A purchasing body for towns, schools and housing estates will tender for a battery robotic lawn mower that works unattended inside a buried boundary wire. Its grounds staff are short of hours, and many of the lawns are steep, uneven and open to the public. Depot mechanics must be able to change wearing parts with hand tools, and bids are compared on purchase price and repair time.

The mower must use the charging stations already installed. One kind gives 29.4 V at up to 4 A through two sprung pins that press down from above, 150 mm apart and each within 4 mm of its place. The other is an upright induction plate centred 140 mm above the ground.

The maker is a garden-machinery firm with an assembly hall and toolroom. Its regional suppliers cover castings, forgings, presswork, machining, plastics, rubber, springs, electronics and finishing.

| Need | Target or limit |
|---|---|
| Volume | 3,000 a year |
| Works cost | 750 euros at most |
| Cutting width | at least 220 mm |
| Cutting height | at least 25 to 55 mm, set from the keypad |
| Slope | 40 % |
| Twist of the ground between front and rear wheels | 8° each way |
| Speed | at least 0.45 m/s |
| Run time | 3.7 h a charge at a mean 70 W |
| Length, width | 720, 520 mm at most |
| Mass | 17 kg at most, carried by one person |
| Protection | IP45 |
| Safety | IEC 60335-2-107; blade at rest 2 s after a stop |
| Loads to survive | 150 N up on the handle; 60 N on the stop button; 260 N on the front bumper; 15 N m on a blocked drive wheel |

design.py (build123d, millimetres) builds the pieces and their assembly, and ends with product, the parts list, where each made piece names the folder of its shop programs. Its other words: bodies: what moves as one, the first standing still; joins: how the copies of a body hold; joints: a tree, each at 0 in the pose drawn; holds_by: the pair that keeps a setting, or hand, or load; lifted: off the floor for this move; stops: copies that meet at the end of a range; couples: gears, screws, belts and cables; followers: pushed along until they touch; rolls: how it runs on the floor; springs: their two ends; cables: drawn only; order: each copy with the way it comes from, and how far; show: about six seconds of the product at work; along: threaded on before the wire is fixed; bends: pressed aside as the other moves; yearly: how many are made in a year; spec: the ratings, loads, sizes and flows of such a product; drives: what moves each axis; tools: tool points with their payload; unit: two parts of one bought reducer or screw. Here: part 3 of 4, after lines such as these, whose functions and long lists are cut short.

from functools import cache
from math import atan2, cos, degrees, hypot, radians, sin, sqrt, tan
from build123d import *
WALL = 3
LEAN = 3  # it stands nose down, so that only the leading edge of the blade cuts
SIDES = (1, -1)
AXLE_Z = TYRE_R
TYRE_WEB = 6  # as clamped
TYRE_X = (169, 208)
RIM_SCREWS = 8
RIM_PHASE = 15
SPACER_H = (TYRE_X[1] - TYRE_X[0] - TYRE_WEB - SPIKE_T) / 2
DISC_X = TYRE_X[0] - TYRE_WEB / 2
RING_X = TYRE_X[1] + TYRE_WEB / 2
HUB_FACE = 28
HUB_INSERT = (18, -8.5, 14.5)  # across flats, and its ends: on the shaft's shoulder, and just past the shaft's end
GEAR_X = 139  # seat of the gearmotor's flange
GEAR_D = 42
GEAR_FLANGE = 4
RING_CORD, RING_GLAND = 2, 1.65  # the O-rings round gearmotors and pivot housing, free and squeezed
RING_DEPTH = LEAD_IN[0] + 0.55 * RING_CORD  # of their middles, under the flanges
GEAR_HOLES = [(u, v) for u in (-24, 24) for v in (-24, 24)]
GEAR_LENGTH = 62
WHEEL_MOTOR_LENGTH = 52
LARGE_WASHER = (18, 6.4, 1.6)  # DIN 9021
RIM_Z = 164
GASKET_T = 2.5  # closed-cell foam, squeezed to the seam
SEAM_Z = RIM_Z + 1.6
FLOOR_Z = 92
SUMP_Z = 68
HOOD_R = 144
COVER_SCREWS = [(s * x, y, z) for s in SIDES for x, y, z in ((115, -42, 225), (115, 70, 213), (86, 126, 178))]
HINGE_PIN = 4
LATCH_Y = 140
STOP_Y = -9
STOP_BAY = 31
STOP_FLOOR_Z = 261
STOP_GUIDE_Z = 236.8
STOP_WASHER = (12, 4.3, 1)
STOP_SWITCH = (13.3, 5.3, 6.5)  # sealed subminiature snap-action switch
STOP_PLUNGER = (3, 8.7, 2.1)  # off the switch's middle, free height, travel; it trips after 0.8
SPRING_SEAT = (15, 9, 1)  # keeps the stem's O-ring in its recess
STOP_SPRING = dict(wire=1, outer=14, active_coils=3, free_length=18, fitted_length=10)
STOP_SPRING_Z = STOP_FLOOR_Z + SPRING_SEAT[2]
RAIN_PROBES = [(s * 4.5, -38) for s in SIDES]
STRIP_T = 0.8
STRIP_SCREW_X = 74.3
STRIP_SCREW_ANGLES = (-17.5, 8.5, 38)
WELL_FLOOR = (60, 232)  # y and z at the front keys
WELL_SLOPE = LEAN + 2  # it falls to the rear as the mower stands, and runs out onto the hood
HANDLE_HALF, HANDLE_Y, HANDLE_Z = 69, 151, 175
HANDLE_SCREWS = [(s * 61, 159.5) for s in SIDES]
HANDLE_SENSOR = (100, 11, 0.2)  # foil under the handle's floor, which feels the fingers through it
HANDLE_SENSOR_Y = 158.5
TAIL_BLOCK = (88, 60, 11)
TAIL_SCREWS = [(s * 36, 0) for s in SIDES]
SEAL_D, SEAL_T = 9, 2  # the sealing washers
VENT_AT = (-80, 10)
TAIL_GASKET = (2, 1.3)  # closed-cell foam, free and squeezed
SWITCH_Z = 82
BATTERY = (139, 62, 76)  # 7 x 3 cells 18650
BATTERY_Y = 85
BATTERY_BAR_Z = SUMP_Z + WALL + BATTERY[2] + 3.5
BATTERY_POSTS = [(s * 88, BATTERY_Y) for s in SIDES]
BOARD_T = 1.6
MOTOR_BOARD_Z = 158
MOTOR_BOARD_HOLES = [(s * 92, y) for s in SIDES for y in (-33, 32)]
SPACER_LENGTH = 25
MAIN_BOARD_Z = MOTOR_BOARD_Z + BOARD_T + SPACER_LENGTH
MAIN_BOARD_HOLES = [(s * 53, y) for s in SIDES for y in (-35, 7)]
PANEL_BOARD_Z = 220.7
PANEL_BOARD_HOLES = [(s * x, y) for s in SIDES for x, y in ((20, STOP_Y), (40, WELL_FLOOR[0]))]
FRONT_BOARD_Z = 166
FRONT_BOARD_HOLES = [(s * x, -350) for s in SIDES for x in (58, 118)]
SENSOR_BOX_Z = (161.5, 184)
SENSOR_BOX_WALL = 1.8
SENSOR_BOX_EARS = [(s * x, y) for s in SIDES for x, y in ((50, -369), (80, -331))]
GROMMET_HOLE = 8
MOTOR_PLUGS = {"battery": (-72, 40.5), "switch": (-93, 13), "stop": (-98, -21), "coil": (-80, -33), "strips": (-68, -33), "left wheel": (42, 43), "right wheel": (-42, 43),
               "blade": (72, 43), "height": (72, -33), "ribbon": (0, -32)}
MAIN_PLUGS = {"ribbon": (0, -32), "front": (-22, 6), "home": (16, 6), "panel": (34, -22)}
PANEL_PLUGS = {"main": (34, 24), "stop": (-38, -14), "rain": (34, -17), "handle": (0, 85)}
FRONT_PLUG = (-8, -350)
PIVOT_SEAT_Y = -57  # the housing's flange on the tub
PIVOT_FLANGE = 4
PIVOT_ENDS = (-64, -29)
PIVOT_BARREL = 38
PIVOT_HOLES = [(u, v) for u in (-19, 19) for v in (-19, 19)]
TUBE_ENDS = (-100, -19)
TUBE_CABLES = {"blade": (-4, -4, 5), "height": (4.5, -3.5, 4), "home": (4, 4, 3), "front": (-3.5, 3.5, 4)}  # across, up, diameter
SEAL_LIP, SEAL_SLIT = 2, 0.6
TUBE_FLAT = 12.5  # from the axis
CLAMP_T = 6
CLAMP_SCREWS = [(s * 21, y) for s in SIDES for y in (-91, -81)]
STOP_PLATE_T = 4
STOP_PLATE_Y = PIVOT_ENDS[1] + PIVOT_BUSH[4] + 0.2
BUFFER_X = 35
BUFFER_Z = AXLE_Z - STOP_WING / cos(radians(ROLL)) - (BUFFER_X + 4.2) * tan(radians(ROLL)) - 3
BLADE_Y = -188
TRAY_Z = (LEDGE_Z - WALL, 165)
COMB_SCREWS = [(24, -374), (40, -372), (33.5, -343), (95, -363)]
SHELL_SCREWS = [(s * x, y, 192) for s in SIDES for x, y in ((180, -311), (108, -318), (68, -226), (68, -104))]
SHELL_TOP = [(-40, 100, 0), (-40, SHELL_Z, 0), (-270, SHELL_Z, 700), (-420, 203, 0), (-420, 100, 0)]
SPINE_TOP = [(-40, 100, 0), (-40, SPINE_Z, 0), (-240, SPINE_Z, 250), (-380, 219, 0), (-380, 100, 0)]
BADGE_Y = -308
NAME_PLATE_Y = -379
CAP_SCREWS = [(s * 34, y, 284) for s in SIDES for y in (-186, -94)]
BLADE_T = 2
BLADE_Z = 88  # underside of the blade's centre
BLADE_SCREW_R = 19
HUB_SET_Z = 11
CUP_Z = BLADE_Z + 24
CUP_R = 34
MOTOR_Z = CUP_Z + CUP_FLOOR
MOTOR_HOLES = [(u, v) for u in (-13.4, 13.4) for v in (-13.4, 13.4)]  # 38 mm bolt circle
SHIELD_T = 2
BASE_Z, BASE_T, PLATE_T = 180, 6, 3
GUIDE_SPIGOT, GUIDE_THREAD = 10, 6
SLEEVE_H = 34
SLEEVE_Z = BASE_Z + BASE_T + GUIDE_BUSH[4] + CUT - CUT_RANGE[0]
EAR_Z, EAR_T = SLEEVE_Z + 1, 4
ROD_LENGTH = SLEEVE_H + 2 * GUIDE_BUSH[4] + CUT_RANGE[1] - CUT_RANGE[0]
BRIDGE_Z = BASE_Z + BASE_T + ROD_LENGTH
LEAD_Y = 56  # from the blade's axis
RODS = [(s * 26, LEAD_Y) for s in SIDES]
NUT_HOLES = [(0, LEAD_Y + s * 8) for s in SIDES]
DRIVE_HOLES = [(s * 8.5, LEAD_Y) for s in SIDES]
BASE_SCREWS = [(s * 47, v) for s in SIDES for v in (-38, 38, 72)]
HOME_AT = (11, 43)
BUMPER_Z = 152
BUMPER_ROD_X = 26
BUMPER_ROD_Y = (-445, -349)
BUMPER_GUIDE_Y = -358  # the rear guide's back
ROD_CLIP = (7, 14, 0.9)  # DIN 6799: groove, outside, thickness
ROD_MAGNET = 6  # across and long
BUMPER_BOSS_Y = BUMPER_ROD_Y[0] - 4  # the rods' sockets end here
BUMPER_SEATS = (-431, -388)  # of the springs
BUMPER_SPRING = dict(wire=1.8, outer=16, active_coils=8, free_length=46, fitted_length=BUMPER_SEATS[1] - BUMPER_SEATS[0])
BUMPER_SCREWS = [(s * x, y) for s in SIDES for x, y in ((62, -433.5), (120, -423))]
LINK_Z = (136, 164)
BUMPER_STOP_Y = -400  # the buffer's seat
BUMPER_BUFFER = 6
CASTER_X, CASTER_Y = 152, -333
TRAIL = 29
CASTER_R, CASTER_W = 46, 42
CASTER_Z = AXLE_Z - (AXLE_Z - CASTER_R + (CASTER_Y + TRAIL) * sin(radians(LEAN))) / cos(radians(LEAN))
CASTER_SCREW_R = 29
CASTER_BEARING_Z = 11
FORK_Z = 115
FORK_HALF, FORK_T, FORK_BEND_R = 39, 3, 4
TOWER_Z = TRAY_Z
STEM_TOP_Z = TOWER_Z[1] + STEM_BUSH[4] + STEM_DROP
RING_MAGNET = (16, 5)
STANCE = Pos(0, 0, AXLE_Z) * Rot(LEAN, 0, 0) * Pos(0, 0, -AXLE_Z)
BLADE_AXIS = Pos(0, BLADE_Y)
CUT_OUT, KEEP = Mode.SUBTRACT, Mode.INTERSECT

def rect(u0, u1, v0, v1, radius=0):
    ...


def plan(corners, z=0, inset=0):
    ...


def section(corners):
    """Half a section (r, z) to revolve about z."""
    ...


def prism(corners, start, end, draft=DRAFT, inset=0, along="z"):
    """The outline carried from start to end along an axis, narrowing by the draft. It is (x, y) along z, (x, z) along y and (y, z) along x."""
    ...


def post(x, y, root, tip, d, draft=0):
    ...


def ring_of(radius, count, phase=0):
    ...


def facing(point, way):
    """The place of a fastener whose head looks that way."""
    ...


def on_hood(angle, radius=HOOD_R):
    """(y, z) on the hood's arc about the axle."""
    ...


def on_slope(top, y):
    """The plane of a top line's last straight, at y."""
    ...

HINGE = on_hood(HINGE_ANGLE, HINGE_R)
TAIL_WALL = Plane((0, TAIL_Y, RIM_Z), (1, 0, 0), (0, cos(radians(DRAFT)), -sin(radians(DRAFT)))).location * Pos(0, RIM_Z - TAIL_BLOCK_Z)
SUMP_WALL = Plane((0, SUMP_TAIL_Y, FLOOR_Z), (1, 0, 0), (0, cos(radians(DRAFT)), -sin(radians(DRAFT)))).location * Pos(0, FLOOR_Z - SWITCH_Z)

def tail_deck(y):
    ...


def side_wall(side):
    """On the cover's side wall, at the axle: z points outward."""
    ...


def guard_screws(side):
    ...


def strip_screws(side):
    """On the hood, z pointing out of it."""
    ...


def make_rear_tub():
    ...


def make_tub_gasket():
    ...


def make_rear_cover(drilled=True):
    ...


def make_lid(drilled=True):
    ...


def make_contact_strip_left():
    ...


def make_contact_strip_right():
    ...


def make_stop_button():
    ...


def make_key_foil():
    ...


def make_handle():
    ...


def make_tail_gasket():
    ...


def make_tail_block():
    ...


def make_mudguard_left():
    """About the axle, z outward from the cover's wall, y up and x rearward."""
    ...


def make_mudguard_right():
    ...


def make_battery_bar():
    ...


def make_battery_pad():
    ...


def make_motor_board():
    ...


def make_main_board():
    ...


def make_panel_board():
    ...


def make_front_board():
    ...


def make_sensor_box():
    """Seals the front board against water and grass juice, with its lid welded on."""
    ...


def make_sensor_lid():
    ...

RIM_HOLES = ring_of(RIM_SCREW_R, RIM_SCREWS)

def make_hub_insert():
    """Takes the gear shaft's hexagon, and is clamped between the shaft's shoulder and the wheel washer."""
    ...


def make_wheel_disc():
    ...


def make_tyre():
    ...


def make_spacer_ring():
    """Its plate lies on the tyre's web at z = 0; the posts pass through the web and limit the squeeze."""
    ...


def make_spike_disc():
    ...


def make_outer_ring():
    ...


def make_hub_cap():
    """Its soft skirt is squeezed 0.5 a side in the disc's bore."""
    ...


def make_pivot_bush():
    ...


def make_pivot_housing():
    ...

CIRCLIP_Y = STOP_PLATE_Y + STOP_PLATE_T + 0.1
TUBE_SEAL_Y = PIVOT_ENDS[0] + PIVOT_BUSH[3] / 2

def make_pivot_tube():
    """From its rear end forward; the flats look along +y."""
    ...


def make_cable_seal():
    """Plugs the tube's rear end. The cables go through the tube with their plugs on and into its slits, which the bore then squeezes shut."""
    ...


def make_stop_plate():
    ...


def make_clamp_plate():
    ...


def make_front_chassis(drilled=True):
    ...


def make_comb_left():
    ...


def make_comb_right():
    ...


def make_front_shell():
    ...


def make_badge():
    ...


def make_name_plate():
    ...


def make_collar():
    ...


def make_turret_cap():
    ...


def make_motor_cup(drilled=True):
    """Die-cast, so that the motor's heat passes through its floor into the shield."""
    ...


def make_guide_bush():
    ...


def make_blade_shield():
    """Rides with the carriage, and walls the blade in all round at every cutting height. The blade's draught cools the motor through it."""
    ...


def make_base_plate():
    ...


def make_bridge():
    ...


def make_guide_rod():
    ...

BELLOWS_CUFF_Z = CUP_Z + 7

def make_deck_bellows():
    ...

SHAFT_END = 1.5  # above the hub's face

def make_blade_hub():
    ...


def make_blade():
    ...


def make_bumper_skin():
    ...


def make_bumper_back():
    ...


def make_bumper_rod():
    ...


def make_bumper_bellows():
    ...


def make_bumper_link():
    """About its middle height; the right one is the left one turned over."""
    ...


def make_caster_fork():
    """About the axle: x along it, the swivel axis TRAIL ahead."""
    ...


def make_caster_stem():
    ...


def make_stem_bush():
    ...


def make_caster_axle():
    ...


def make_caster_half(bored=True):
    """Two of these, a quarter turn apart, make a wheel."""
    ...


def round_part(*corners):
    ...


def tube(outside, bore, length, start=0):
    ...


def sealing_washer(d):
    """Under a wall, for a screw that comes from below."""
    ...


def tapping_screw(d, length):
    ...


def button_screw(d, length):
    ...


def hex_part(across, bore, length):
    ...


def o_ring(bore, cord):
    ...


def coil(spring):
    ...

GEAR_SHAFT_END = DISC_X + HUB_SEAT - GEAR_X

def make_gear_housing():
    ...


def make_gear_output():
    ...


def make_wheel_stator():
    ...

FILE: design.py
def make_wheel_rotor():
    rear = -GEAR_LENGTH - WHEEL_MOTOR_LENGTH
    return round_part((0, rear + 3.1), (2.5, rear + 3.1), (2.5, rear + 11), (11.5, rear + 11), (11.5, -GEAR_LENGTH - 7), (2.5, -GEAR_LENGTH - 7), (2.5, 4 - GEAR_LENGTH),
                      (16, 4 - GEAR_LENGTH), (16, -42.5), (0, -42.5))


MOTOR_LENGTH = 75
MOTOR_SHAFT = MOTOR_Z - BLADE_Z - BLADE_T - SHAFT_END


@cache
def make_blade_stator():
    with BuildPart() as stator:  # 57 mm frame, pilot 25
        revolve(section([(4.5, -2), (12.5, -2), (12.5, 0), (28.5, 0), (28.5, MOTOR_LENGTH - 1), (27.5, MOTOR_LENGTH), (0, MOTOR_LENGTH), (0, 69), (11, 69), (11, 61), (15, 61), (15, 10),
                         (11, 10), (11, 2), (4.5, 2)]), Axis.Z)
        add([post(u, v, 0, 8, 4) for u, v in MOTOR_HOLES], mode=CUT_OUT)
    return stator.part


@cache
def make_blade_rotor():
    with BuildPart() as rotor:
        add([post(0, 0, -MOTOR_SHAFT, 68.5, 8), post(0, 0, 12, 59, 29), post(0, 0, 9, 62, 11)])
        add([prism(rect(3.5, 5, -4, 4), -MOTOR_SHAFT, -8, 0), post(0, 0, -MOTOR_SHAFT, 10 - MOTOR_SHAFT, 4)], mode=CUT_OUT)
    return rotor.part


@cache
def make_height_motor():
    with BuildPart() as motor:  # 25 mm gearmotor with encoder
        add([post(0, 0, 0, 19, 25), post(0, 0, 19, 44, 24.4)])
        add([post(0, 0, 0, 8, 4.04), *(post(x, 0, 0, 5, 3) for x, _ in DRIVE_HOLES)], mode=CUT_OUT)
    return motor.part


def make_lead_screw():
    length = ROD_LENGTH + PLATE_T - 1  # Tr8x2
    return round_part((0, 7.9), (2, 7.9), (2, -PLATE_T - 3), (4, -PLATE_T - 3), (4, 0.5 - length), (3.5, -length), (0, -length))


@cache
def make_lead_nut():
    with BuildPart() as nut:
        add([post(0, 0, 0, 5, 22), post(0, 0, -EAR_T + 0.2, 11, 10.2)])
        add(prism(rect(-5.25, 5.25, -12, 12), -5, 12, 0), mode=KEEP)  # its flats let a driver pass to the motor's screws
        add([post(0, 0, -5, 12, 8.04), *(post(0, y - LEAD_Y, 0, 5, 3) for _, y in NUT_HOLES)], mode=CUT_OUT)
    return nut.part


@cache
def block_part(w, d, h, radius):
    with BuildPart() as block:
        extrude(plan(rect(-w / 2, w / 2, -d / 2, d / 2, radius)), h)
    return block.part


@cache
def make_circlip():
    with BuildPart() as clip:  # DIN 471, 28 x 1.5
        add(tube(33, 26.6, 1.5))
        add(prism(rect(-2, 2, 0, 20), 0, 2, 0), mode=CUT_OUT)
    return clip.part


def make_hinge_pin():
    shank, knurl = HINGE_PIN / 2 - 0.02, HINGE_PIN / 2 + 0.05
    return round_part((0, 0), (shank - 0.3, 0), (shank, 0.5), (shank, 28.5), (knurl, 29), (knurl, 35), (0, 35))


def make_stop_switch():
    (long, wide, high), (off, _, travel) = STOP_SWITCH, STOP_PLUNGER
    with BuildPart() as body:  # about its plunger
        extrude(plan(rect(off - long / 2, off + long / 2, -wide / 2, wide / 2), 0), high)
        add([post(0, 0, high - 2 - travel, high - 1, 3.8), post(0, 0, high - 1, high, 2.9)], mode=CUT_OUT)
    return body.part


def make_stop_plunger():
    high, top = STOP_SWITCH[2], STOP_PLUNGER[1]
    return round_part((0, high - 2), (1.8, high - 2), (1.8, high - 1), (1.4, high - 1), (1.4, top), (0, top))


@cache
def make_e_clip():
    groove, outside, thick = ROD_CLIP
    with BuildPart() as clip:
        add(tube(outside, groove, thick))
        add(prism(rect(-2.9, 2.9, 0, outside), 0, thick, 0), mode=CUT_OUT)
    return clip.part


def make_grommet():
    r, wall = GROMMET_HOLE / 2, SENSOR_BOX_WALL
    return round_part((2, -1.5), (r + 0.5, -1.5), (r + 1.2, 0), (r + 0.35, 0), (r + 0.35, wall), (r + 2, wall), (r + 2, wall + 1.5), (2, wall + 1.5))


def make_bumper_buffer():
    return round_part((0, -6), (2.2, -6), (2.8, -5), (2.8, 0), (5, 0), (4, BUMPER_BUFFER), (0, BUMPER_BUFFER))


def make_main_switch():
    return round_part((0, -22), (7, -22), (8, -21), (8, 0), (9.25, 0), (9.25, 10), (8, 12), (0, 12))


# ---------------------------------------------------------------- places

OVER = Rot(180, 0, 0)
ROD_ENDS = [Pos(x, y, z) * turn for z, turn in ((BRIDGE_Z + PLATE_T, Pos()), (BASE_Z, OVER)) for x, y in RODS]
BADGE_AT = on_slope(SPINE_TOP, BADGE_Y).offset(0.1).location  # on its adhesive film
NAME_PLATE_AT = on_slope(SHELL_TOP, NAME_PLATE_Y).location


def on_axle(side, x):
    """On a drive axle: z outward, x toward the first rim screw."""
    return Plane((side * x, 0, AXLE_Z), (0, -cos(radians(RIM_PHASE)), sin(radians(RIM_PHASE))), (side, 0, 0)).location


def on_gear(side):
    return Plane((side * GEAR_X, 0, AXLE_Z), (0, 1, 0), (side, 0, 0)).location

def on_pivot(y):
    return Plane((0, y, AXLE_Z), (1, 0, 0), (0, -1, 0)).location


def on_stem(side, z):
    return Pos(side * CASTER_X, CASTER_Y, z)


def on_caster(side, face):
    """In the middle of a caster wheel: z toward that face, which is 1 for the outer one."""
    return Plane((side * CASTER_X, CASTER_Y + TRAIL, CASTER_Z), (0, 0, 1) if face > 0 else (0, 1, 0), (side * face, 0, 0)).location


def on_rod(side, y):
    """On a bumper rod, z rearward and y down."""
    return Plane((side * BUMPER_ROD_X, y, BUMPER_Z), (1, 0, 0), (0, 1, 0)).location


if __name__ == "__main__":
    assembly = Compound(children=[
        Pos(0, 0, 0) * make_rear_tub(),  # Rear tub-1
        Pos(0, 0, (RIM_Z + SEAM_Z - GASKET_T) / 2) * make_tub_gasket(),  # Tub gasket-1
        Pos(0, 0, 0) * make_rear_cover(),  # Rear cover-1
        *[Pos(x, y, z) * OVER * sealing_washer(4.2) for x, y, z in COVER_SCREWS],  # Cover washer
        *[Pos(x, y, z - WALL - SEAL_T) * OVER * tapping_screw(4.2, 19) for x, y, z in COVER_SCREWS],  # Cover screw
        Pos(*VENT_AT, FLOOR_Z + WALL) * round_part(*rect(0, 6.5, 0, 0.4)),  # Vent membrane-1
        Pos(0, 0, 0) * make_lid(),  # Lid-1
        *[facing((s * (STOP_BAY + 2), *HINGE), (s, 0, 0)) * make_hinge_pin() for s in SIDES],  # Hinge pin
        *[Pos(0, LATCH_Y, tail_deck(LATCH_Y) - z) * round_part(*rect(0, 3, 0, 3)) for z in (6.5, 3.5)],  # Catch magnet
        Pos(0, STOP_Y, STOP_FLOOR_Z) * make_stop_button(),  # Stop button-1
        Pos(0, STOP_Y, STOP_FLOOR_Z) * tube(*SPRING_SEAT),  # Spring seat-1
        Pos(0, STOP_Y, STOP_SPRING_Z) * coil(STOP_SPRING),  # Stop spring-1
        Pos(0, STOP_Y, STOP_GUIDE_Z) * OVER * tube(*STOP_WASHER),  # Stop washer-1
        Pos(0, STOP_Y, STOP_GUIDE_Z - STOP_WASHER[2]) * OVER * tapping_screw(4.2, 19),  # Stop screw-1
        Pos(0, STOP_Y, STOP_FLOOR_Z - 1) * o_ring(8.5, 1.5),  # Stop O-ring-1
        *[Pos(x, y, STOP_FLOOR_Z) * button_screw(3, 8) for x, y in RAIN_PROBES],  # Rain probe
        *[Pos(x, y, STOP_FLOOR_Z - WALL) * OVER * Rot(0, 0, 30) * hex_part(5.5, 3, 2.4) for x, y in RAIN_PROBES],  # Probe nut
        Pos(0, *WELL_FLOOR) * Rot(-WELL_SLOPE, 0, 0) * make_key_foil(),  # Key foil-1
        Pos(0, 0, PANEL_BOARD_Z) * make_panel_board(),  # Panel board-1
        Pos(0, STOP_Y, PANEL_BOARD_Z + BOARD_T) * make_stop_switch(),  # Stop switch-1
        Pos(0, STOP_Y, PANEL_BOARD_Z + BOARD_T) * make_stop_plunger(),  # Stop plunger-1
        *[Pos(x, y, PANEL_BOARD_Z) * OVER * tapping_screw(2.9, 9.5) for x, y in PANEL_BOARD_HOLES],  # Panel screw
        Pos(0, 0, 0) * make_contact_strip_left(),  # Left contact strip-1
        Pos(0, 0, 0) * make_contact_strip_right(),  # Right contact strip-1
        *[place * Pos(0, 0, STRIP_T) * button_screw(2.5, 8) for s in SIDES for place in strip_screws(s)],  # Strip screw
        *[place * Pos(0, 0, -WALL - 0.01) * OVER * hex_part(5, 2.5, 2) for s in SIDES for place in strip_screws(s)],  # Strip nut
        Pos(0, 0, 0) * make_handle(),  # Handle-1
        Pos(0, HANDLE_SENSOR_Y, HANDLE_Z - WALL) * OVER * block_part(*HANDLE_SENSOR, 2),  # Handle sensor-1
        *[Pos(x, y, HANDLE_Z) * OVER * sealing_washer(3.5) for x, y in HANDLE_SCREWS],  # Handle washer
        *[Pos(x, y, HANDLE_Z - WALL - SEAL_T) * OVER * tapping_screw(3.5, 16) for x, y in HANDLE_SCREWS],  # Handle screw
        side_wall(1) * make_mudguard_left(),  # Left mudguard-1
        side_wall(-1) * make_mudguard_right(),  # Right mudguard-1
        *[place * OVER * sealing_washer(3.5) for s in SIDES for place in guard_screws(s)],  # Mudguard washer
        *[place * Pos(0, 0, -WALL - SEAL_T) * OVER * tapping_screw(3.5, 13) for s in SIDES for place in guard_screws(s)],  # Mudguard screw
        TAIL_WALL * Pos(0, 0, TAIL_GASKET[1] - TAIL_GASKET[0]) * make_tail_gasket(),  # Tail gasket-1
        TAIL_WALL * Pos(0, 0, TAIL_GASKET[1]) * make_tail_block(),  # Tail block-1
        TAIL_WALL * Pos(0, 0, TAIL_BLOCK[2] - 6.2) * block_part(58, 50, 4, 12),  # Charging coil-1
        *[TAIL_WALL * Pos(u, v) * OVER * sealing_washer(3.5) for u, v in TAIL_SCREWS],  # Tail washer
        *[TAIL_WALL * Pos(u, v, -WALL - SEAL_T) * OVER * tapping_screw(3.5, 13) for u, v in TAIL_SCREWS],  # Tail screw
        SUMP_WALL * make_main_switch(),  # Main switch-1
        SUMP_WALL * Pos(0, 0, -WALL - 0.05) * OVER * hex_part(19, 16, 3),  # Switch nut-1
        Pos(0, BATTERY_Y, SUMP_Z + WALL) * block_part(*BATTERY, 9),  # Battery-1
        Pos(0, BATTERY_Y, BATTERY_BAR_Z - 5) * make_battery_pad(),  # Battery pad-1
        Pos(0, BATTERY_Y, BATTERY_BAR_Z) * make_battery_bar(),  # Battery bar-1
        *[Pos(x, y, BATTERY_BAR_Z + PLATE_T) * tapping_screw(4.2, 13) for x, y in BATTERY_POSTS],  # Battery screw
        Pos(0, 0, MOTOR_BOARD_Z) * make_motor_board(),  # Motor board-1
        *[Pos(x, y, MOTOR_BOARD_Z + BOARD_T) * tapping_screw(2.9, 9.5) for x, y in MOTOR_BOARD_HOLES],  # Motor board screw
        *[Pos(x, y, MOTOR_BOARD_Z + BOARD_T) * hex_part(5.5, 3, SPACER_LENGTH) for x, y in MAIN_BOARD_HOLES],  # Board spacer
        *[Pos(x, y, MOTOR_BOARD_Z) * OVER * button_screw(3, 8) for x, y in MAIN_BOARD_HOLES],  # Spacer screw
        Pos(0, 0, MAIN_BOARD_Z) * make_main_board(),  # Main board-1
        *[Pos(x, y, MAIN_BOARD_Z + BOARD_T) * button_screw(3, 8) for x, y in MAIN_BOARD_HOLES],  # Main board screw

        *[on_gear(s) * make_gear_housing() for s in SIDES],  # Gear housing
        *[on_gear(s) * tube(28, 12.02, 8, -21) for s in SIDES],  # Inner gear bearing
        *[on_gear(s) * tube(28, 12.02, 8, -2) for s in SIDES],  # Outer gear bearing
        *[on_gear(s) * tube(28, 12, 5, 7) for s in SIDES],  # Shaft seal
        *[on_gear(s) * make_wheel_stator() for s in SIDES],  # Wheel stator
        *[on_gear(s) * make_wheel_rotor() for s in SIDES],  # Wheel rotor
        *[on_axle(s, GEAR_X) * make_gear_output() for s in SIDES],  # Gear output
        *[on_gear(s) * Pos(0, 0, -RING_DEPTH) * o_ring(GEAR_D, RING_CORD) for s in SIDES],  # Gear O-ring
        *[on_gear(s) * Pos(u, v, GEAR_FLANGE) * tapping_screw(4.2, 13) for s in SIDES for u, v in GEAR_HOLES],  # Gear screw
        *[on_axle(s, DISC_X) * make_wheel_disc() for s in SIDES],  # Wheel disc
        *[on_axle(s, DISC_X) * make_hub_insert() for s in SIDES],  # Hub insert
        *[on_axle(s, x) * make_tyre() for s in SIDES for x in TYRE_X],  # Tyre
        *[place * make_spacer_ring() for s in SIDES for place in (on_axle(s, DISC_X + TYRE_WEB), on_axle(s, RING_X - TYRE_WEB) * OVER)],  # Spacer ring
        *[on_axle(s, DISC_X + TYRE_WEB + SPACER_H) * make_spike_disc() for s in SIDES],  # Spike disc
        *[on_axle(s, RING_X) * make_outer_ring() for s in SIDES],  # Outer ring
        *[on_axle(s, RING_X + 2.6) * Pos(u, v) * tapping_screw(4.2, 60) for s in SIDES for u, v in RIM_HOLES],  # Rim screw
        *[on_axle(s, DISC_X + HUB_INSERT[2]) * tube(*LARGE_WASHER) for s in SIDES],  # Wheel washer
        *[on_axle(s, DISC_X + HUB_INSERT[2] + LARGE_WASHER[2]) * button_screw(6, 16) for s in SIDES],  # Wheel screw
        *[on_axle(s, DISC_X + HUB_FACE) * make_hub_cap() for s in SIDES],  # Hub cap

        on_pivot(PIVOT_SEAT_Y) * make_pivot_housing(),  # Pivot housing-1
        on_pivot(PIVOT_SEAT_Y + RING_DEPTH) * o_ring(PIVOT_BARREL, RING_CORD),  # Housing O-ring-1
        *[place * make_pivot_bush() for place in (on_pivot(PIVOT_ENDS[0]), on_pivot(PIVOT_ENDS[1]) * OVER)],  # Pivot bush
        *[on_pivot(PIVOT_SEAT_Y) * Pos(u, v, PIVOT_FLANGE) * tapping_screw(4.2, 13) for u, v in PIVOT_HOLES],  # Pivot screw
        on_pivot(TUBE_ENDS[1]) * make_pivot_tube(),  # Pivot tube-1
        on_pivot(TUBE_SEAL_Y) * o_ring(25, 2),  # Pivot O-ring-1
        on_pivot(TUBE_ENDS[1]) * make_cable_seal(),  # Cable seal-1
        on_pivot(STOP_PLATE_Y + STOP_PLATE_T) * make_stop_plate(),  # Stop plate-1
        on_pivot(CIRCLIP_Y + 1.55) * make_circlip(),  # Circlip-1
        *[Pos(s * BUFFER_X, STOP_PLATE_Y + STOP_PLATE_T / 2, BUFFER_Z) * OVER * round_part((0, 0), (5, 0), (4.2, -3), (0, -3)) for s in SIDES],  # Roll buffer
        Pos(0, 0, AXLE_Z + TUBE_FLAT) * make_clamp_plate(),  # Clamp plate-1
        *[Pos(x, y, AXLE_Z + TUBE_FLAT + CLAMP_T) * tapping_screw(4.2, 19) for x, y in CLAMP_SCREWS],  # Clamp screw

        Pos(0, 0, 0) * make_front_chassis(),  # Front chassis-1
        Pos(0, 0, 0) * make_comb_left(),  # Left comb-1
        Pos(0, 0, 0) * make_comb_right(),  # Right comb-1
        *[Pos(s * x, y, TRAY_Z[0] - WALL) * OVER * tapping_screw(4.2, 13) for s in SIDES for x, y in COMB_SCREWS],  # Comb screw
        Pos(0, 0, FRONT_BOARD_Z) * make_front_board(),  # Front board-1
        *[Pos(x, y, FRONT_BOARD_Z + BOARD_T) * tapping_screw(2.9, 9.5) for x, y in FRONT_BOARD_HOLES],  # Front board screw
        Pos(0, 0, 0) * make_sensor_box(),  # Sensor box-1
        Pos(0, 0, SENSOR_BOX_Z[1]) * make_sensor_lid(),  # Sensor lid-1
        Pos(*FRONT_PLUG, SENSOR_BOX_Z[1]) * make_grommet(),  # Sensor grommet-1
        *[Pos(x, y, SENSOR_BOX_Z[0] + 2.5) * tapping_screw(2.9, 9.5) for x, y in SENSOR_BOX_EARS],  # Sensor box screw
        Pos(0, 0, 0) * make_front_shell(),  # Front shell-1
        *[Pos(x, y, z - WALL) * OVER * tapping_screw(4.2, 19) for x, y, z in SHELL_SCREWS],  # Shell screw
        BADGE_AT * make_badge(),  # Badge-1
        NAME_PLATE_AT * make_name_plate(),  # Name plate-1
        Pos(0, 0, 0) * make_collar(),  # Collar-1
        Pos(0, 0, 0) * make_turret_cap(),  # Turret cap-1
        *[Pos(x, y, z - WALL) * OVER * tapping_screw(3.5, 13) for x, y, z in CAP_SCREWS],  # Turret screw

        BLADE_AXIS * Pos(0, 0, BASE_Z) * make_base_plate(),  # Base plate-1
        *[BLADE_AXIS * Pos(x, y, BASE_Z + BASE_T) * tapping_screw(4.2, 19) for x, y in BASE_SCREWS],  # Base screw
        BLADE_AXIS * make_deck_bellows(),  # Deck bellows-1
        BLADE_AXIS * tube(2 * CUP_R + 4.7, 2 * CUP_R + 3.5, 5, BELLOWS_CUFF_Z + 0.6),  # Bellows clip-1
        *[BLADE_AXIS * Pos(x, y, BASE_Z + BASE_T) * make_guide_rod() for x, y in RODS],  # Guide rod
        *[BLADE_AXIS * end * tube(*LARGE_WASHER) for end in ROD_ENDS],  # Rod washer
        *[BLADE_AXIS * end * Pos(0, 0, LARGE_WASHER[2]) * button_screw(GUIDE_THREAD, 12) for end in ROD_ENDS],  # Rod screw
        BLADE_AXIS * Pos(0, 0, BRIDGE_Z) * make_bridge(),  # Bridge-1
        BLADE_AXIS * Pos(0, LEAD_Y, BRIDGE_Z + PLATE_T) * make_height_motor(),  # Height motor-1
        BLADE_AXIS * Pos(0, LEAD_Y, BRIDGE_Z + PLATE_T) * make_lead_screw(),  # Lead screw-1
        BLADE_AXIS * Pos(0, LEAD_Y, EAR_Z + EAR_T) * make_lead_nut(),  # Lead nut-1
        *[BLADE_AXIS * Pos(x, y, BRIDGE_Z) * OVER * button_screw(3, 6) for x, y in DRIVE_HOLES],  # Drive screw
        *[BLADE_AXIS * Pos(x, y, EAR_Z) * OVER * button_screw(3, 8) for x, y in NUT_HOLES],  # Nut screw
        BLADE_AXIS * Pos(*HOME_AT, BRIDGE_Z - 29) * round_part(*rect(0, 2.5, 0, 40)),  # Home sensor-1
        BLADE_AXIS * Pos(*HOME_AT, BRIDGE_Z) * OVER * hex_part(8, 5, 2.5),  # Sensor nut-1
        BLADE_AXIS * Pos(*HOME_AT, EAR_Z + EAR_T - 2.5) * round_part(*rect(0, 3, 0, 3)),  # Home magnet-1
        BLADE_AXIS * make_motor_cup(),  # Motor cup-1
        *[BLADE_AXIS * Pos(x, y, z) * turn * make_guide_bush() for z, turn in ((SLEEVE_Z + SLEEVE_H, Pos()), (SLEEVE_Z, OVER)) for x, y in RODS],  # Guide bush
        BLADE_AXIS * Pos(0, 0, CUP_Z) * make_blade_shield(),  # Blade shield-1
        BLADE_AXIS * Pos(0, 0, MOTOR_Z) * make_blade_stator(),  # Blade stator-1
        *[BLADE_AXIS * Pos(0, 0, MOTOR_Z + z) * tube(22, 8.02, 7) for z in (2, 62)],  # Blade bearing
        BLADE_AXIS * Pos(0, 0, MOTOR_Z) * make_blade_rotor(),  # Blade rotor-1
        *[BLADE_AXIS * Pos(u, v, CUP_Z - SHIELD_T) * OVER * button_screw(4, 12) for u, v in MOTOR_HOLES],  # Motor screw
        BLADE_AXIS * Pos(0, 0, BLADE_Z + BLADE_T) * make_blade_hub(),  # Blade hub-1
        facing((11.5, BLADE_Y, BLADE_Z + BLADE_T + HUB_SET_Z), (1, 0, 0)) * round_part(*rect(0, 2, -8, 0)),  # Hub set screw-1
        BLADE_AXIS * Pos(0, 0, BLADE_Z) * OVER * button_screw(4, 12),  # Hub screw-1
        BLADE_AXIS * Pos(0, 0, BLADE_Z) * make_blade(),  # Blade-1
        *[BLADE_AXIS * Pos(u, v, BLADE_Z) * OVER * button_screw(5, 8) for u, v in ring_of(BLADE_SCREW_R, 4, 45)],  # Blade screw

        Pos(0, 0, 0) * make_bumper_skin(),  # Bumper skin-1
        Pos(0, 0, 0) * make_bumper_back(),  # Bumper back-1
        *[facing((x, y + 6, BUMPER_Z), (0, 1, 0)) * tapping_screw(3.5, 16) for x, y in BUMPER_SCREWS],  # Bumper screw
        *[on_rod(s, BUMPER_ROD_Y[0]) * make_bumper_rod() for s in SIDES],  # Bumper rod
        *[on_rod(s, BUMPER_BOSS_Y) * OVER * button_screw(4, 12) for s in SIDES],  # Bumper rod screw
        *[on_rod(s, BUMPER_SEATS[0]) * coil(BUMPER_SPRING) for s in SIDES],  # Bumper spring
        *[on_rod(s, BUMPER_ROD_Y[1] - ROD_MAGNET) * round_part(*rect(0, ROD_MAGNET / 2, 0, ROD_MAGNET)) for s in SIDES],  # Bumper magnet
        *[on_rod(s, BUMPER_GUIDE_Y) * make_e_clip() for s in SIDES],  # Bumper clip
        facing((0, BUMPER_STOP_Y, BUMPER_Z), (0, -1, 0)) * make_bumper_buffer(),  # Bumper buffer-1
        Pos(0, 0, 0) * make_bumper_bellows(),  # Bumper bellows-1
        *[Pos(0, 0, sum(LINK_Z) / 2) * Rot(0, a, 0) * make_bumper_link() for a in (0, 180)],  # Bumper link

        *[place * make_stem_bush() for s in SIDES for place in (on_stem(s, TOWER_Z[1]), on_stem(s, TOWER_Z[0]) * OVER)],  # Stem bush
        *[on_stem(s, FORK_Z) * make_caster_stem() for s in SIDES],  # Caster stem
        *[on_stem(s, STEM_TOP_Z) * tube(RING_MAGNET[0], 4.3, RING_MAGNET[1]) for s in SIDES],  # Stem magnet
        *[on_stem(s, STEM_TOP_Z + RING_MAGNET[1]) * button_screw(4, 12) for s in SIDES],  # Stem screw
        *[on_stem(s, CASTER_Z) * Pos(0, TRAIL) * make_caster_fork() for s in SIDES],  # Caster fork
        *[on_stem(s, FORK_Z - FORK_T) * OVER * button_screw(6, 12) for s in SIDES],  # Fork screw
        *[on_caster(s, 1) * make_caster_axle() for s in SIDES],  # Caster axle
        *[on_caster(s, 1) * Pos(0, 0, FORK_HALF) * tube(20, 5.3, 1.5) for s in SIDES],  # Axle washer
        *[on_caster(s, f) * Pos(0, 0, FORK_HALF + 1.5 * (f > 0)) * button_screw(5, 12) for s in SIDES for f in SIDES],  # Axle screw
        *[on_caster(s, f) * Pos(0, 0, CASTER_BEARING_Z) * tube(12.5, 8, 7) for s in SIDES for f in SIDES],  # Caster inner ring
        *[on_caster(s, f) * Pos(0, 0, CASTER_BEARING_Z) * tube(22, 13, 7) for s in SIDES for f in SIDES],  # Caster outer ring
        *[on_caster(s, f) * make_caster_half() for s in SIDES for f in SIDES],  # Caster half
        *[on_caster(s, f) * Pos(u, v, CASTER_W / 2 - 3) * tapping_screw(3.5, 32) for s in SIDES for f in SIDES for u, v in ring_of(CASTER_SCREW_R, 2)],  # Caster screw
    ])
    assembly.location = STANCE


# ---------------------------------------------------------------- the product

def at(x, y, z):
    """A point of the level body, as the mower stands."""
    return list((STANCE * Pos(x, y, z)).position)


def way(x, y, z):
    return list((Rot(LEAN, 0, 0) * Pos(x, y, z)).position)


def copies(name, *numbers):
    """Copies by their numbers; a single number n gives 1 to n."""
    return [f"{name}-{k}" for k in (numbers if len(numbers) > 1 else range(1, numbers[0] + 1))]


def share(name, each, k):
    """The k-th side's copies, where each side has so many."""
    return [f"{name}-{each * (k - 1) + i + 1}" for i in range(each)]


def put(names, direction=None, travel=40, **more):
    names = [names] if isinstance(names, str) else names
    return {"put": names, **({"from": way(*direction), "travel": travel} if direction else {}), **more}


def group(name, *steps):
    return {"group": name, "steps": list(steps)}


def made(name, material, finish, **more):
    return {name: {"folder": name.lower().replace(" ", "_"), "material": material, "finish": finish, **more}}


def bought(what, *names, **more):
    return {name: {"bought": what, **more} for name in names}


def tapped(d, pitch, start, end, male=False):
    return {"male": male, "d": d, "pitch": pitch, "from": list(start), "to": list(end)}


UP, DOWN, FRONT, REAR = (0, 0, 1), (0, 0, -1), (0, -1, 0), (0, 1, 0)
HANDS = ((1, "left", 1), (2, "right", -1))
GLOSS, BLACK, GREY, STEEL = "#1b1b1c plastic", "#222223 plastic", "#454547 plastic", "stainless steel"
GEARMOTOR = "brushless motor 24 V 40 W with Hall sensors and planetary gearbox, size 42, 3 stages 150:1, 15 N m, sealed output flange"
BLADE_MOTOR = "brushless motor 57 mm 24 V 60 W 2600 rpm with Hall sensors and two ball bearings, sealed to IP65 at shaft and cable exit"
CASTER_BEARING = "sealed ball bearing 608-2RS, 8 x 22 x 7"
HEIGHT_DRIVE = "geared motor 25 mm 24 V 3 W 60 rpm with encoder, sealed to IP65 at shaft and cable exit, with lead screw Tr8x2 and flanged nut"
SNAP_SWITCH = "sealed subminiature snap-action switch for boards, 13.3 x 5.3 x 6.5, changeover, 2 A at 30 V DC, pin plunger with 2.1 mm of travel, spring return"


def normal_of(place):
    return tuple(place.z_axis.direction)


def wheel_steps(k, hand, s):
    out = (s, 0, 0)
    inner, outer = share("Tyre", 2, k)
    first, second = share("Spacer ring", 2, k)
    return [group(f"{hand} wheel", put(f"Hub insert-{k}"), put(f"Wheel disc-{k}", out), put(inner, out), put(first, out), put(f"Spike disc-{k}", out), put(second, out), put(outer, out),
                  put(f"Outer ring-{k}", out), put(share("Rim screw", RIM_SCREWS, k), out, 70)),
            put(f"@{hand} wheel", out, 90), put(f"Wheel washer-{k}", out), put(f"Wheel screw-{k}", out), put(f"Hub cap-{k}", out)]


def caster_steps(k, hand, s):
    out, back = (s, 0, 0), (-s, 0, 0)
    rings = list(zip(share("Caster inner ring", 2, k), share("Caster outer ring", 2, k)))
    halves, screws, ends = share("Caster half", 2, k), share("Caster screw", 4, k), share("Axle screw", 2, k)
    return [put(f"Caster fork-{k}", DOWN), put(f"Fork screw-{k}", DOWN, 20),
            group(f"{hand} caster wheel", put(f"Caster axle-{k}"), put(list(rings[0]), out), put(list(rings[1]), back), put(halves[0], out), put(halves[1], back),
                  put(screws[:2], out), put(screws[2:], back)),
            put(f"@{hand} caster wheel", DOWN, 80), put(f"Axle washer-{k}", out, 10), put(ends[0], out, 20), put(ends[1], back, 20)]


def cover_steps():
    steps = [put("Rear cover-1"), put(copies("Rain probe", 2), UP, 20), put(copies("Probe nut", 2), DOWN, 15), put("Stop O-ring-1", UP, 15), put("Spring seat-1", UP, 15),
             put("Stop spring-1", UP), put("Stop button-1", UP), put("Stop washer-1", DOWN, 20), put("Stop screw-1", DOWN, 25), put("Key foil-1", UP, 50), put("Catch magnet-1", UP, 15),
             group("lid", put("Lid-1"), put("Catch magnet-2", DOWN, 10)), put("@lid", UP), put("Handle-1", UP), put(copies("Handle washer", 2), DOWN, 20), put(copies("Handle screw", 2), DOWN, 22),
             put("Handle sensor-1", DOWN, 15)]
    for k, hand, s in HANDS:
        outward = normal_of(side_wall(s))
        steps += [put(f"Hinge pin-{k}", (s, 0, 0)), put(f"{hand.title()} contact strip-1", UP, 20)]
        for screw, nut, place in zip(share("Strip screw", 4, k), share("Strip nut", 4, k), strip_screws(s)):
            steps += [put(screw, normal_of(place), 12), put(nut, normal_of(place * OVER), 8)]
        steps += [put(f"{hand.title()} mudguard-1", outward, 20), *(put(share(name, 2, k), [-v for v in outward], 16) for name in ("Mudguard washer", "Mudguard screw"))]
    return [*steps, group("panel", put("Panel board-1"), put(["Stop switch-1", "Stop plunger-1"], UP, 15)), put("@panel", DOWN, 60), put(copies("Panel screw", 4), DOWN, 15)]


def gearmotor(k):
    return [f"{name}-{k}" for name in ("Gear housing", "Inner gear bearing", "Outer gear bearing", "Shaft seal", "Wheel stator", "Wheel rotor", "Gear output")]


def cable(d, *runs, finish="black rubber"):
    """A cable through corners, given in runs of (body, corner, corner, ...), bent at 3.2 diameters."""
    corners = [(body, Vector(corner)) for body, *run in runs for corner in run]
    ways = [(b - a).normalized() for (_, a), (_, b) in zip(corners, corners[1:])]
    points = [(*corners[0], ways[0])]
    for (body, corner), come, go in zip(corners[1:], ways, ways[1:]):
        reach = 3.2 * d * tan(radians(come.get_angle(go) / 2))
        points += [(body, corner - come * reach, come), (body, corner + go * reach, go)] if reach > 0.01 else [(body, corner, go)]
    return {"d": d, "finish": finish, "through": [[body, at(*point), way(*heading)] for body, point, heading in (*points, (*corners[-1], ways[-1]))]}


def into(plug, face, high, aside=0):
    """The last two corners of a cable: over its plug at that height, and on the board's face."""
    return [(plug[0] + aside, plug[1], z) for z in (high, face)]


def through_pivot(name, down, up, high):
    """Down into the trough at y = down, through the pivot tube, and up behind it at y = up."""
    x, z = TUBE_CABLES[name][0], AXLE_Z + TUBE_CABLES[name][1]
    return ("deck", (x, down, z), (x, TUBE_ENDS[1] + SEAL_LIP + 1, z)), ("rear body", (x, up, z), (x, up, high))


MOTOR_FACE, MAIN_FACE, PANEL_FACE = (z + BOARD_T for z in (MOTOR_BOARD_Z, MAIN_BOARD_Z, PANEL_BOARD_Z))
STRIP_LUG = on_hood(STRIP_SCREW_ANGLES[1], HOOD_R - 7.2)
HOME_TOP = (HOME_AT[0], BLADE_Y + HOME_AT[1])
MOTOR_END = GEAR_X - GEAR_LENGTH - WHEEL_MOTOR_LENGTH
CABLES = [
    cable(5, ("rear body", (-48, 66, SUMP_Z + WALL + BATTERY[2]), (-48, 66, 196), *into(MOTOR_PLUGS["battery"], MOTOR_FACE, 196)), finish="red plastic"),
    cable(5, ("rear body", (0, 137, SWITCH_Z), (0, 120, SWITCH_Z), (0, 120, 192), (-88, 70, 192), *into(MOTOR_PLUGS["switch"], MOTOR_FACE, 192)), finish="red plastic"),
    cable(3, ("rear body", (0, 173.4, 150), (0, 140, 150.5), (-24, 122, 165), (-40, 112, 202), (-84, 40, 202), *into(MOTOR_PLUGS["coil"], MOTOR_FACE, 202))),
    # The wheel motors' leads leave their end faces, and so pass through the seats in the tub.
    *(cable(5, ("rear body", (s * MOTOR_END, 8, 116), (s * 9, 8, 116), (s * 9, 46, 116), (s * 9, 46, 186), *into(MOTOR_PLUGS[f"{hand} wheel"], MOTOR_FACE, 186))) for _, hand, s in HANDS),
    cable(5, ("carriage", (-17, -196, MOTOR_Z + MOTOR_LENGTH), (-17, -196, 296)), ("deck", (-17, -106, 296), (-17, -106, 255), (-4, -114, 228)), *through_pivot("blade", -114, 30, 194),
          ("rear body", *into(MOTOR_PLUGS["blade"], MOTOR_FACE, 194))),
    cable(4, ("deck", (2, -120, 302), (3, -103, 302), (3, -103, 225), (4.5, -114, 190)), *through_pivot("height", -114, 30, 180),
          ("rear body", (68, 22, 180), *into(MOTOR_PLUGS["height"], MOTOR_FACE, 180))),
    cable(3, ("deck", (*HOME_TOP, BRIDGE_Z + 11), (*HOME_TOP, 290), (24, -128, 290), (14, -103, 290), (14, -103, 205), (4, -107, 175)), *through_pivot("home", -107, 21, 209),
          ("rear body", *into(MAIN_PLUGS["home"], MAIN_FACE, 209)), finish="grey plastic"),
    cable(4, ("deck", (*FRONT_PLUG, FRONT_BOARD_Z + BOARD_T), (*FRONT_PLUG, 202), (-47, -290, 197), (-47, -107, 197), (-3.5, -107, 197)), *through_pivot("front", -107, 21, 211),
          ("rear body", *into(MAIN_PLUGS["front"], MAIN_FACE, 211)), finish="grey plastic"),
    cable(1, ("rear body", (*MOTOR_PLUGS["ribbon"], MOTOR_FACE), (*MOTOR_PLUGS["ribbon"], 175), (0, -47, 175), (0, -47, 202), *into(MAIN_PLUGS["ribbon"], MAIN_FACE, 202)), finish="grey plastic"),
    # The cover's four leads lie in service loops over the battery: it lifts 230 before the first is taut.
    cable(2.5, ("rear body", (STRIP_SCREW_X, *STRIP_LUG), (STRIP_SCREW_X, 22, 212), (STRIP_SCREW_X, 72, 209), (-60, 72, 209), *into(MOTOR_PLUGS["strips"], MOTOR_FACE, 209, 2)),
          finish="red plastic"),
    cable(2.5, ("rear body", (-STRIP_SCREW_X, *STRIP_LUG), (-STRIP_SCREW_X, 22, 216), (-STRIP_SCREW_X, 100, 209), (-98, 100, 209), (-98, -10, 209),
                *into(MOTOR_PLUGS["strips"], MOTOR_FACE, 209, -2))),
    cable(4, ("rear body", (*PANEL_PLUGS["main"], PANEL_BOARD_Z), (*PANEL_PLUGS["main"], 201), (34, 104, 201), (62, 104, 201), (62, -22, 205), *into(MAIN_PLUGS["panel"], MAIN_FACE, 205)),
          finish="grey plastic"),
    cable(3, ("rear body", (*PANEL_PLUGS["stop"], PANEL_BOARD_Z), (*PANEL_PLUGS["stop"], 205), (-30, 58, 203), (-52, 58, 203), (-50, -46, 203), (-98, -46, 203),
              *into(MOTOR_PLUGS["stop"], MOTOR_FACE, 203)), finish="yellow plastic"),
    cable(1.5, ("rear body", (30, 156, HANDLE_Z - WALL - HANDLE_SENSOR[2]), (30, 156, 166.5), (30, 126, 166.5), (30, 126, 196), *into(PANEL_PLUGS["handle"], PANEL_BOARD_Z, 207))),
    *(cable(1.5, ("rear body", (x, y, STOP_FLOOR_Z - 8), (x, y, 240 + 2 * s), *into(PANEL_PLUGS["rain"], PANEL_FACE, 240 + 2 * s, s * 1.25)))
      for s, (x, y) in zip(SIDES, RAIN_PROBES)),
]

LID_OPEN = 128

product = {
    "name": "Robot lawn mower with twin drive wheels and a rolling cutting deck",
    "yearly": 3000,
    "pieces": {
        **made("Rear tub", "ABS", BLACK), **made("Tub gasket", "foam", "black foam"), **made("Rear cover", "ASA", GLOSS), **made("Lid", "PC", "#303032 plastic"),
        **made("Stop button", "PC", "#d8202a plastic"), **made("Stop spring", "stainless steel 304", STEEL), **made("Key foil", "PET", "clear"),
        **made("Left contact strip", "stainless steel 304", STEEL), **made("Right contact strip", "stainless steel 304", STEEL),
        **made("Handle", "ASA", BLACK), **made("Left mudguard", "ASA", GREY), **made("Right mudguard", "ASA", GREY), **made("Tail block", "ASA", BLACK),
        **made("Tail gasket", "foam", "black foam"), **made("Battery bar", "aluminium 5052-H32", "aluminium"), **made("Battery pad", "foam", "black foam"),
        **made("Motor board", "FR4", "green plastic"), **made("Main board", "FR4", "green plastic"), **made("Panel board", "FR4", "green plastic"), **made("Front board", "FR4", "green plastic"),
        **made("Sensor box", "ABS", BLACK), **made("Sensor lid", "ABS", BLACK), **made("Hub insert", "brass C360", "brass"),
        **made("Wheel disc", "PA6-GF30", GLOSS), **made("Tyre", "rubber NR", "#252526 rubber"), **made("Spacer ring", "PA6-GF30", BLACK),
        **made("Spike disc", "stainless steel 304", STEEL), **made("Outer ring", "PA6-GF30", GLOSS), **made("Hub cap", "rubber EPDM", GLOSS),

        **made("Pivot housing", "aluminium 6061-T6", "aluminium"), **made("Pivot tube", "stainless steel 304", STEEL),
        **made("Cable seal", "rubber EPDM", "black rubber"), **made("Stop plate", "stainless steel 304", STEEL), **made("Clamp plate", "stainless steel 304", STEEL),
        **made("Front chassis", "PP-GF30", "#353537 plastic"), **made("Left comb", "PP-GF30", "#353537 plastic"), **made("Right comb", "PP-GF30", "#353537 plastic"),
        **made("Front shell", "ASA", GLOSS), **made("Badge", "ABS", "#a9a9b0 plastic"), **made("Name plate", "PET", "#b8b8bc plastic"),
        **made("Collar", "rubber EPDM", "#6f6f73 plastic"), **made("Turret cap", "ASA", GLOSS),
        **made("Base plate", "aluminium 5052-H32", "aluminium"), **made("Bridge", "aluminium 5052-H32", "aluminium"), **made("Guide rod", "stainless steel 303", STEEL),
        **made("Deck bellows", "rubber EPDM", "black rubber"), **made("Motor cup", "aluminium A380", "aluminium"), **made("Blade hub", "aluminium 6061-T6", "aluminium"),
        **made("Blade", "stainless steel 420", STEEL), **made("Blade shield", "aluminium 5052-H32", "aluminium"),
        **made("Bumper skin", "PP", "#262627 plastic"), **made("Bumper back", "PP-GF30", BLACK), **made("Bumper rod", "stainless steel 303", STEEL),
        **made("Bumper spring", "stainless steel 304", STEEL), **made("Bumper bellows", "rubber EPDM", "black rubber"), **made("Bumper link", "rubber EPDM", "black rubber"),
        **made("Caster stem", "stainless steel 303", STEEL), **made("Caster fork", "stainless steel 304", STEEL),
        **made("Caster axle", "stainless steel 303", STEEL), **made("Caster half", "PA6", BLACK),

        **bought(GEARMOTOR, "Gear housing", finish="aluminium", grams=330), **bought(GEARMOTOR, "Inner gear bearing", "Outer gear bearing", finish="steel", grams=21),
        **bought(GEARMOTOR, "Shaft seal", finish="black rubber", material="rubber NBR", grams=4), **bought(GEARMOTOR, "Wheel stator", finish="black paint", grams=270),
        **bought(GEARMOTOR, "Wheel rotor", finish="steel", grams=130),
        **bought(GEARMOTOR, "Gear output", finish="steel", grams=170, threads=[tapped(6, 1, (0, 0, GEAR_SHAFT_END), (0, 0, GEAR_SHAFT_END - 16))]),
        **bought(BLADE_MOTOR, "Blade stator", finish="black paint", grams=560, threads=[tapped(4, 0.7, (u, v, 0), (u, v, 8)) for u, v in MOTOR_HOLES]),
        **bought(BLADE_MOTOR, "Blade bearing", finish="steel", grams=12),
        **bought(BLADE_MOTOR, "Blade rotor", finish="steel", grams=220, threads=[tapped(4, 0.7, (0, 0, -MOTOR_SHAFT), (0, 0, 10 - MOTOR_SHAFT))]),
        **bought(HEIGHT_DRIVE, "Height motor", finish="steel", grams=90, threads=[tapped(3, 0.5, (x, 0, 0), (x, 0, 5)) for x, _ in DRIVE_HOLES]),
        **bought(HEIGHT_DRIVE, "Lead screw", finish=STEEL, grams=30),
        **bought(HEIGHT_DRIVE, "Lead nut", finish="brass", grams=9, threads=[tapped(3, 0.5, (0, y - LEAD_Y, 0), (0, y - LEAD_Y, 5)) for _, y in NUT_HOLES]),
        **bought("Hall proximity sensor M5x0.5 x 40, 5 V, with lead", "Home sensor", finish=STEEL, grams=6, threads=[tapped(5, 0.5, (0, 0, 0), (0, 0, 40), True)]),
        **bought("lithium-ion battery pack 7S3P 18650, 25.9 V 10.35 Ah, with protection board and thermistor", "Battery", finish="#2c5fb3 plastic", grams=1300),
        **bought("induction charging receiver, coil on ferrite with rectifier and constant-current, constant-voltage regulator, 29.4 V 2 A", "Charging coil", finish="copper", grams=45),
        **bought("latching push switch M16, IP67 with its panel seal, 36 V 20 A, blue cap", "Main switch", finish="#14a5c8 plastic", grams=16, threads=[tapped(16, 1, (0, 0, 0), (0, 0, -12), True)]),
        **bought(SNAP_SWITCH, "Stop switch", finish="black plastic", material="PA6", grams=0.7), **bought(SNAP_SWITCH, "Stop plunger", finish="black plastic", material="PA6", grams=0.1),
        **bought("self-adhesive copper foil electrode 100 x 11 for a touch sensor, with lead", "Handle sensor", finish="copper", grams=1),
        **bought("low-profile band clamp 72 x 5, stainless", "Bellows clip", finish=STEEL, grams=6),
        **bought("panel nut M16x1", "Switch nut", finish="brass", grams=3, threads=[tapped(16, 1, (0, 0, 0), (0, 0, 3))]),
        **bought("hexagon spacer M3 x 25, brass", "Board spacer", finish="brass", grams=4, threads=[tapped(3, 0.5, (0, 0, 0), (0, 0, SPACER_LENGTH))]),
        **bought("ring magnet 16 x 4.3 x 5, NdFeB N42, epoxy-coated, magnetised along its axis", "Stem magnet", finish="black paint", material="steel", grams=7),
        **bought("rod magnet 6 x 6, NdFeB N42, epoxy-coated, magnetised along its axis", "Bumper magnet", finish="black paint", material="steel", grams=1.3),
        **bought("push-in rubber buffer 10 x 6 for a hole of 5, EPDM", "Bumper buffer", finish="black rubber", material="rubber EPDM", grams=0.6),
        **bought("sealing grommet IP67 for a cable of 4 in a hole of 8, EPDM", "Sensor grommet", finish="black rubber", material="rubber EPDM", grams=0.4),
        **bought("flanged polymer plain bearing 14 x 16 x 12", "Guide bush", finish="#4a4a4c plastic", material="acetal (POM)", grams=1),
        **bought("DIN6799 7", "Bumper clip", finish=STEEL),
        **bought("flanged polymer plain bearing 28 x 32 x 16", "Pivot bush", finish="#d8d2b8 plastic", material="acetal (POM)", grams=5),
        **bought("flanged polymer plain bearing 12 x 16 x 10", "Stem bush", finish="black plastic", material="acetal (POM)", grams=2),
        **bought("circlip DIN 471 28 x 1.5, stainless", "Circlip", finish=STEEL, material="stainless spring steel 301", grams=3, flexible=True),
        **bought("large washer DIN 9021 6.4 x 18 x 1.6, stainless", "Wheel washer", "Rod washer", finish=STEEL, grams=3),
        **bought("large washer DIN 9021 4.3 x 12 x 1, stainless", "Stop washer", finish=STEEL, grams=1),
        **bought("large washer 5.3 x 20 x 1.5, stainless", "Axle washer", finish=STEEL, grams=3),
        **bought(CASTER_BEARING, "Caster inner ring", finish="steel", grams=3), **bought(CASTER_BEARING, "Caster outer ring", finish="steel", grams=9),
        **bought("ORING 42x2", "Gear O-ring"), **bought("ORING 25x2", "Pivot O-ring"),
        **bought("ORING 38x2", "Housing O-ring"), **bought("ORING 8.5x1.5", "Stop O-ring"),
        **bought("shim washer DIN 988 9 x 15 x 1, stainless", "Spring seat", finish=STEEL, grams=1),
        **bought("MAGNET 6x3", "Catch magnet", "Home magnet"), **bought("FOOT 10x3", "Roll buffer"),
        **bought("hinge pin 4 x 35, knurled at one end, stainless", "Hinge pin", finish=STEEL, grams=3.4),
        **bought("ISO4035 M5x0.5", "Sensor nut", finish=STEEL), **bought("ISO4032 M3", "Probe nut", finish=STEEL), **bought("ISO4032 M2.5", "Strip nut", finish=STEEL), **bought("ISO4026 M4x8", "Hub set screw", finish=STEEL),
        **bought("TAPPING 4.2x60", "Rim screw", finish=STEEL),
        **bought("TAPPING 4.2x19", "Clamp screw", "Base screw", "Cover screw", "Shell screw", "Stop screw", finish=STEEL),
        **bought("TAPPING 4.2x13", "Battery screw", "Gear screw", "Pivot screw", "Comb screw", finish=STEEL),
        **bought("TAPPING 3.5x32", "Caster screw", finish=STEEL), **bought("TAPPING 3.5x16", "Bumper screw", "Handle screw", finish=STEEL),
        **bought("TAPPING 3.5x13", "Mudguard screw", "Turret screw", "Tail screw", finish=STEEL),
        **bought("sealing washer 3.6 x 9 x 2, EPDM bonded to stainless steel", "Mudguard washer", "Tail washer", "Handle washer", finish=STEEL, grams=0.5),
        **bought("sealing washer 4.3 x 9 x 2, EPDM bonded to stainless steel", "Cover washer", finish=STEEL, grams=0.5),
        **bought("self-adhesive vent membrane 13, porous PTFE, IP67", "Vent membrane", finish="white plastic", material="PET", grams=0.06),
        **bought("TAPPING 2.9x9.5", "Panel screw", "Motor board screw", "Front board screw", "Sensor box screw", finish=STEEL),
        # The machine screws of wheels, casters, bumper, blade and height drive have a locking patch on the thread, which these names leave out
        **bought("ISO7380 M2.5x8", "Strip screw", finish=STEEL), **bought("ISO7380 M3x6", "Drive screw", finish=STEEL),
        **bought("ISO7380 M3x8", "Rain probe", "Spacer screw", "Main board screw", "Nut screw", finish=STEEL),
        **bought("ISO7380 M4x12", "Motor screw", "Hub screw", "Bumper rod screw", "Stem screw", finish=STEEL),
        **bought("ISO7380 M5x8", "Blade screw", finish=STEEL), **bought("ISO7380 M5x12", "Axle screw", finish=STEEL),
        **bought("ISO7380 M6x12", "Fork screw", "Rod screw", finish=STEEL), **bought("ISO7380 M6x16", "Wheel screw", finish=STEEL),
    },
    "bodies": {
        "rear body": ["Rear tub-1"],
        "lid": ["Lid-1", "Catch magnet-2"],
        "stop button": ["Stop button-1", "Stop washer-1", "Stop screw-1"],
        "stop plunger": ["Stop plunger-1"],
        **{f"{hand} wheel": [*(f"{name}-{k}" for name in ("Gear output", "Hub insert", "Wheel disc", "Spike disc", "Outer ring", "Wheel washer", "Wheel screw", "Hub cap")),
                             *share("Tyre", 2, k), *share("Spacer ring", 2, k), *share("Rim screw", RIM_SCREWS, k)] for k, hand, _ in HANDS},
        **{f"{hand} rotor": [f"Wheel rotor-{k}"] for k, hand, _ in HANDS},
        "deck": ["Front chassis-1", "Pivot tube-1", "Pivot O-ring-1", "Cable seal-1", "Stop plate-1", "Circlip-1", "Clamp plate-1", *copies("Clamp screw", 4), "Left comb-1", "Right comb-1",
                 *copies("Comb screw", 8), "Front board-1", *copies("Front board screw", 4), "Sensor box-1", "Sensor lid-1", "Sensor grommet-1", *copies("Sensor box screw", 4),
                 "Front shell-1", *copies("Shell screw", 8), "Badge-1", "Name plate-1", "Collar-1", "Turret cap-1", *copies("Turret screw", 4), "Base plate-1", *copies("Base screw", 6),
                 "Deck bellows-1", "Bellows clip-1", *copies("Guide rod", 2), *copies("Rod washer", 4), *copies("Rod screw", 4), "Bridge-1", "Height motor-1", *copies("Drive screw", 2),
                 "Home sensor-1", "Sensor nut-1", *copies("Bumper spring", 2), "Bumper bellows-1", "Bumper buffer-1", *copies("Stem bush", 4)],
        "lead screw": ["Lead screw-1"],
        "carriage": ["Motor cup-1", "Lead nut-1", *copies("Nut screw", 2), "Home magnet-1", "Blade stator-1", *copies("Blade bearing", 2), *copies("Motor screw", 4),
                     *copies("Guide bush", 4), "Blade shield-1"],
        "blade": ["Blade-1", "Blade rotor-1", "Blade hub-1", "Hub set screw-1", "Hub screw-1", *copies("Blade screw", 4)],
        "bumper": ["Bumper skin-1", "Bumper back-1", *copies("Bumper screw", 4), *copies("Bumper rod", 2), *copies("Bumper rod screw", 2), *copies("Bumper magnet", 2),
                   *copies("Bumper clip", 2), *copies("Bumper link", 2)],
        **{f"{hand} caster": [*(f"{name}-{k}" for name in ("Caster stem", "Stem magnet", "Stem screw", "Caster fork", "Fork screw", "Caster axle", "Axle washer")),
                              *share("Axle screw", 2, k), *share("Caster inner ring", 2, k)] for k, hand, _ in HANDS},
        **{f"{hand} caster wheel": [*share("Caster half", 2, k), *share("Caster outer ring", 2, k), *share("Caster screw", 4, k)] for k, hand, _ in HANDS},
    },
    "joins": [
        *([name, "Rear cover-1", "glue"] for name in ("Left contact strip-1", "Right contact strip-1", *copies("Strip screw", 8), *copies("Rain probe", 2))),
        *([screw, f"{hand.title()} contact strip-1", "glue"] for k, hand, _ in HANDS for screw in share("Strip screw", 4, k)),
        ["Vent membrane-1", "Rear tub-1", "glue"], ["Bellows clip-1", "Deck bellows-1", "clamp"],
        *([pin, "Rear cover-1", "press"] for pin in copies("Hinge pin", 2)), ["Catch magnet-1", "Rear cover-1", "glue"], ["Catch magnet-2", "Lid-1", "glue"],
        ["Stop switch-1", "Panel board-1", "solder"], ["Key foil-1", "Rear cover-1", "glue"], ["Charging coil-1", "Tail block-1", "glue"], ["Battery pad-1", "Battery bar-1", "glue"],
        *([buffer, "Rear tub-1", "glue"] for buffer in copies("Roll buffer", 2)), ["Badge-1", "Front shell-1", "glue"], ["Name plate-1", "Front shell-1", "glue"],
        ["Home magnet-1", "Motor cup-1", "glue"], ["Bumper bellows-1", "Front chassis-1", "press"], ["Cable seal-1", "Pivot tube-1", "press"],
        ["Handle sensor-1", "Rear cover-1", "glue"], ["Sensor lid-1", "Sensor box-1", "weld"], ["Sensor grommet-1", "Sensor lid-1", "press"], ["Bumper buffer-1", "Front chassis-1", "press"],
        *([f"Bumper magnet-{k}", f"Bumper rod-{k}", "glue"] for k in (1, 2)), *([f"Wheel disc-{k}", f"Hub insert-{k}", "overmould"] for k in (1, 2)),
        *([bush, "Motor cup-1", "press"] for bush in copies("Guide bush", 4)),
        *([bush, "Pivot housing-1", "press"] for bush in copies("Pivot bush", 2)), *([bush, "Front chassis-1", "press"] for bush in copies("Stem bush", 4)),
        *([f"Hub cap-{k}", f"Wheel disc-{k}", "press"] for k in (1, 2)), *([f"Caster outer ring-{k}", f"Caster half-{k}", "press"] for k in range(1, 5)),
        *([f"Caster inner ring-{k}", f"Caster axle-{(k + 1) // 2}", "press"] for k in range(1, 5)),
    ],
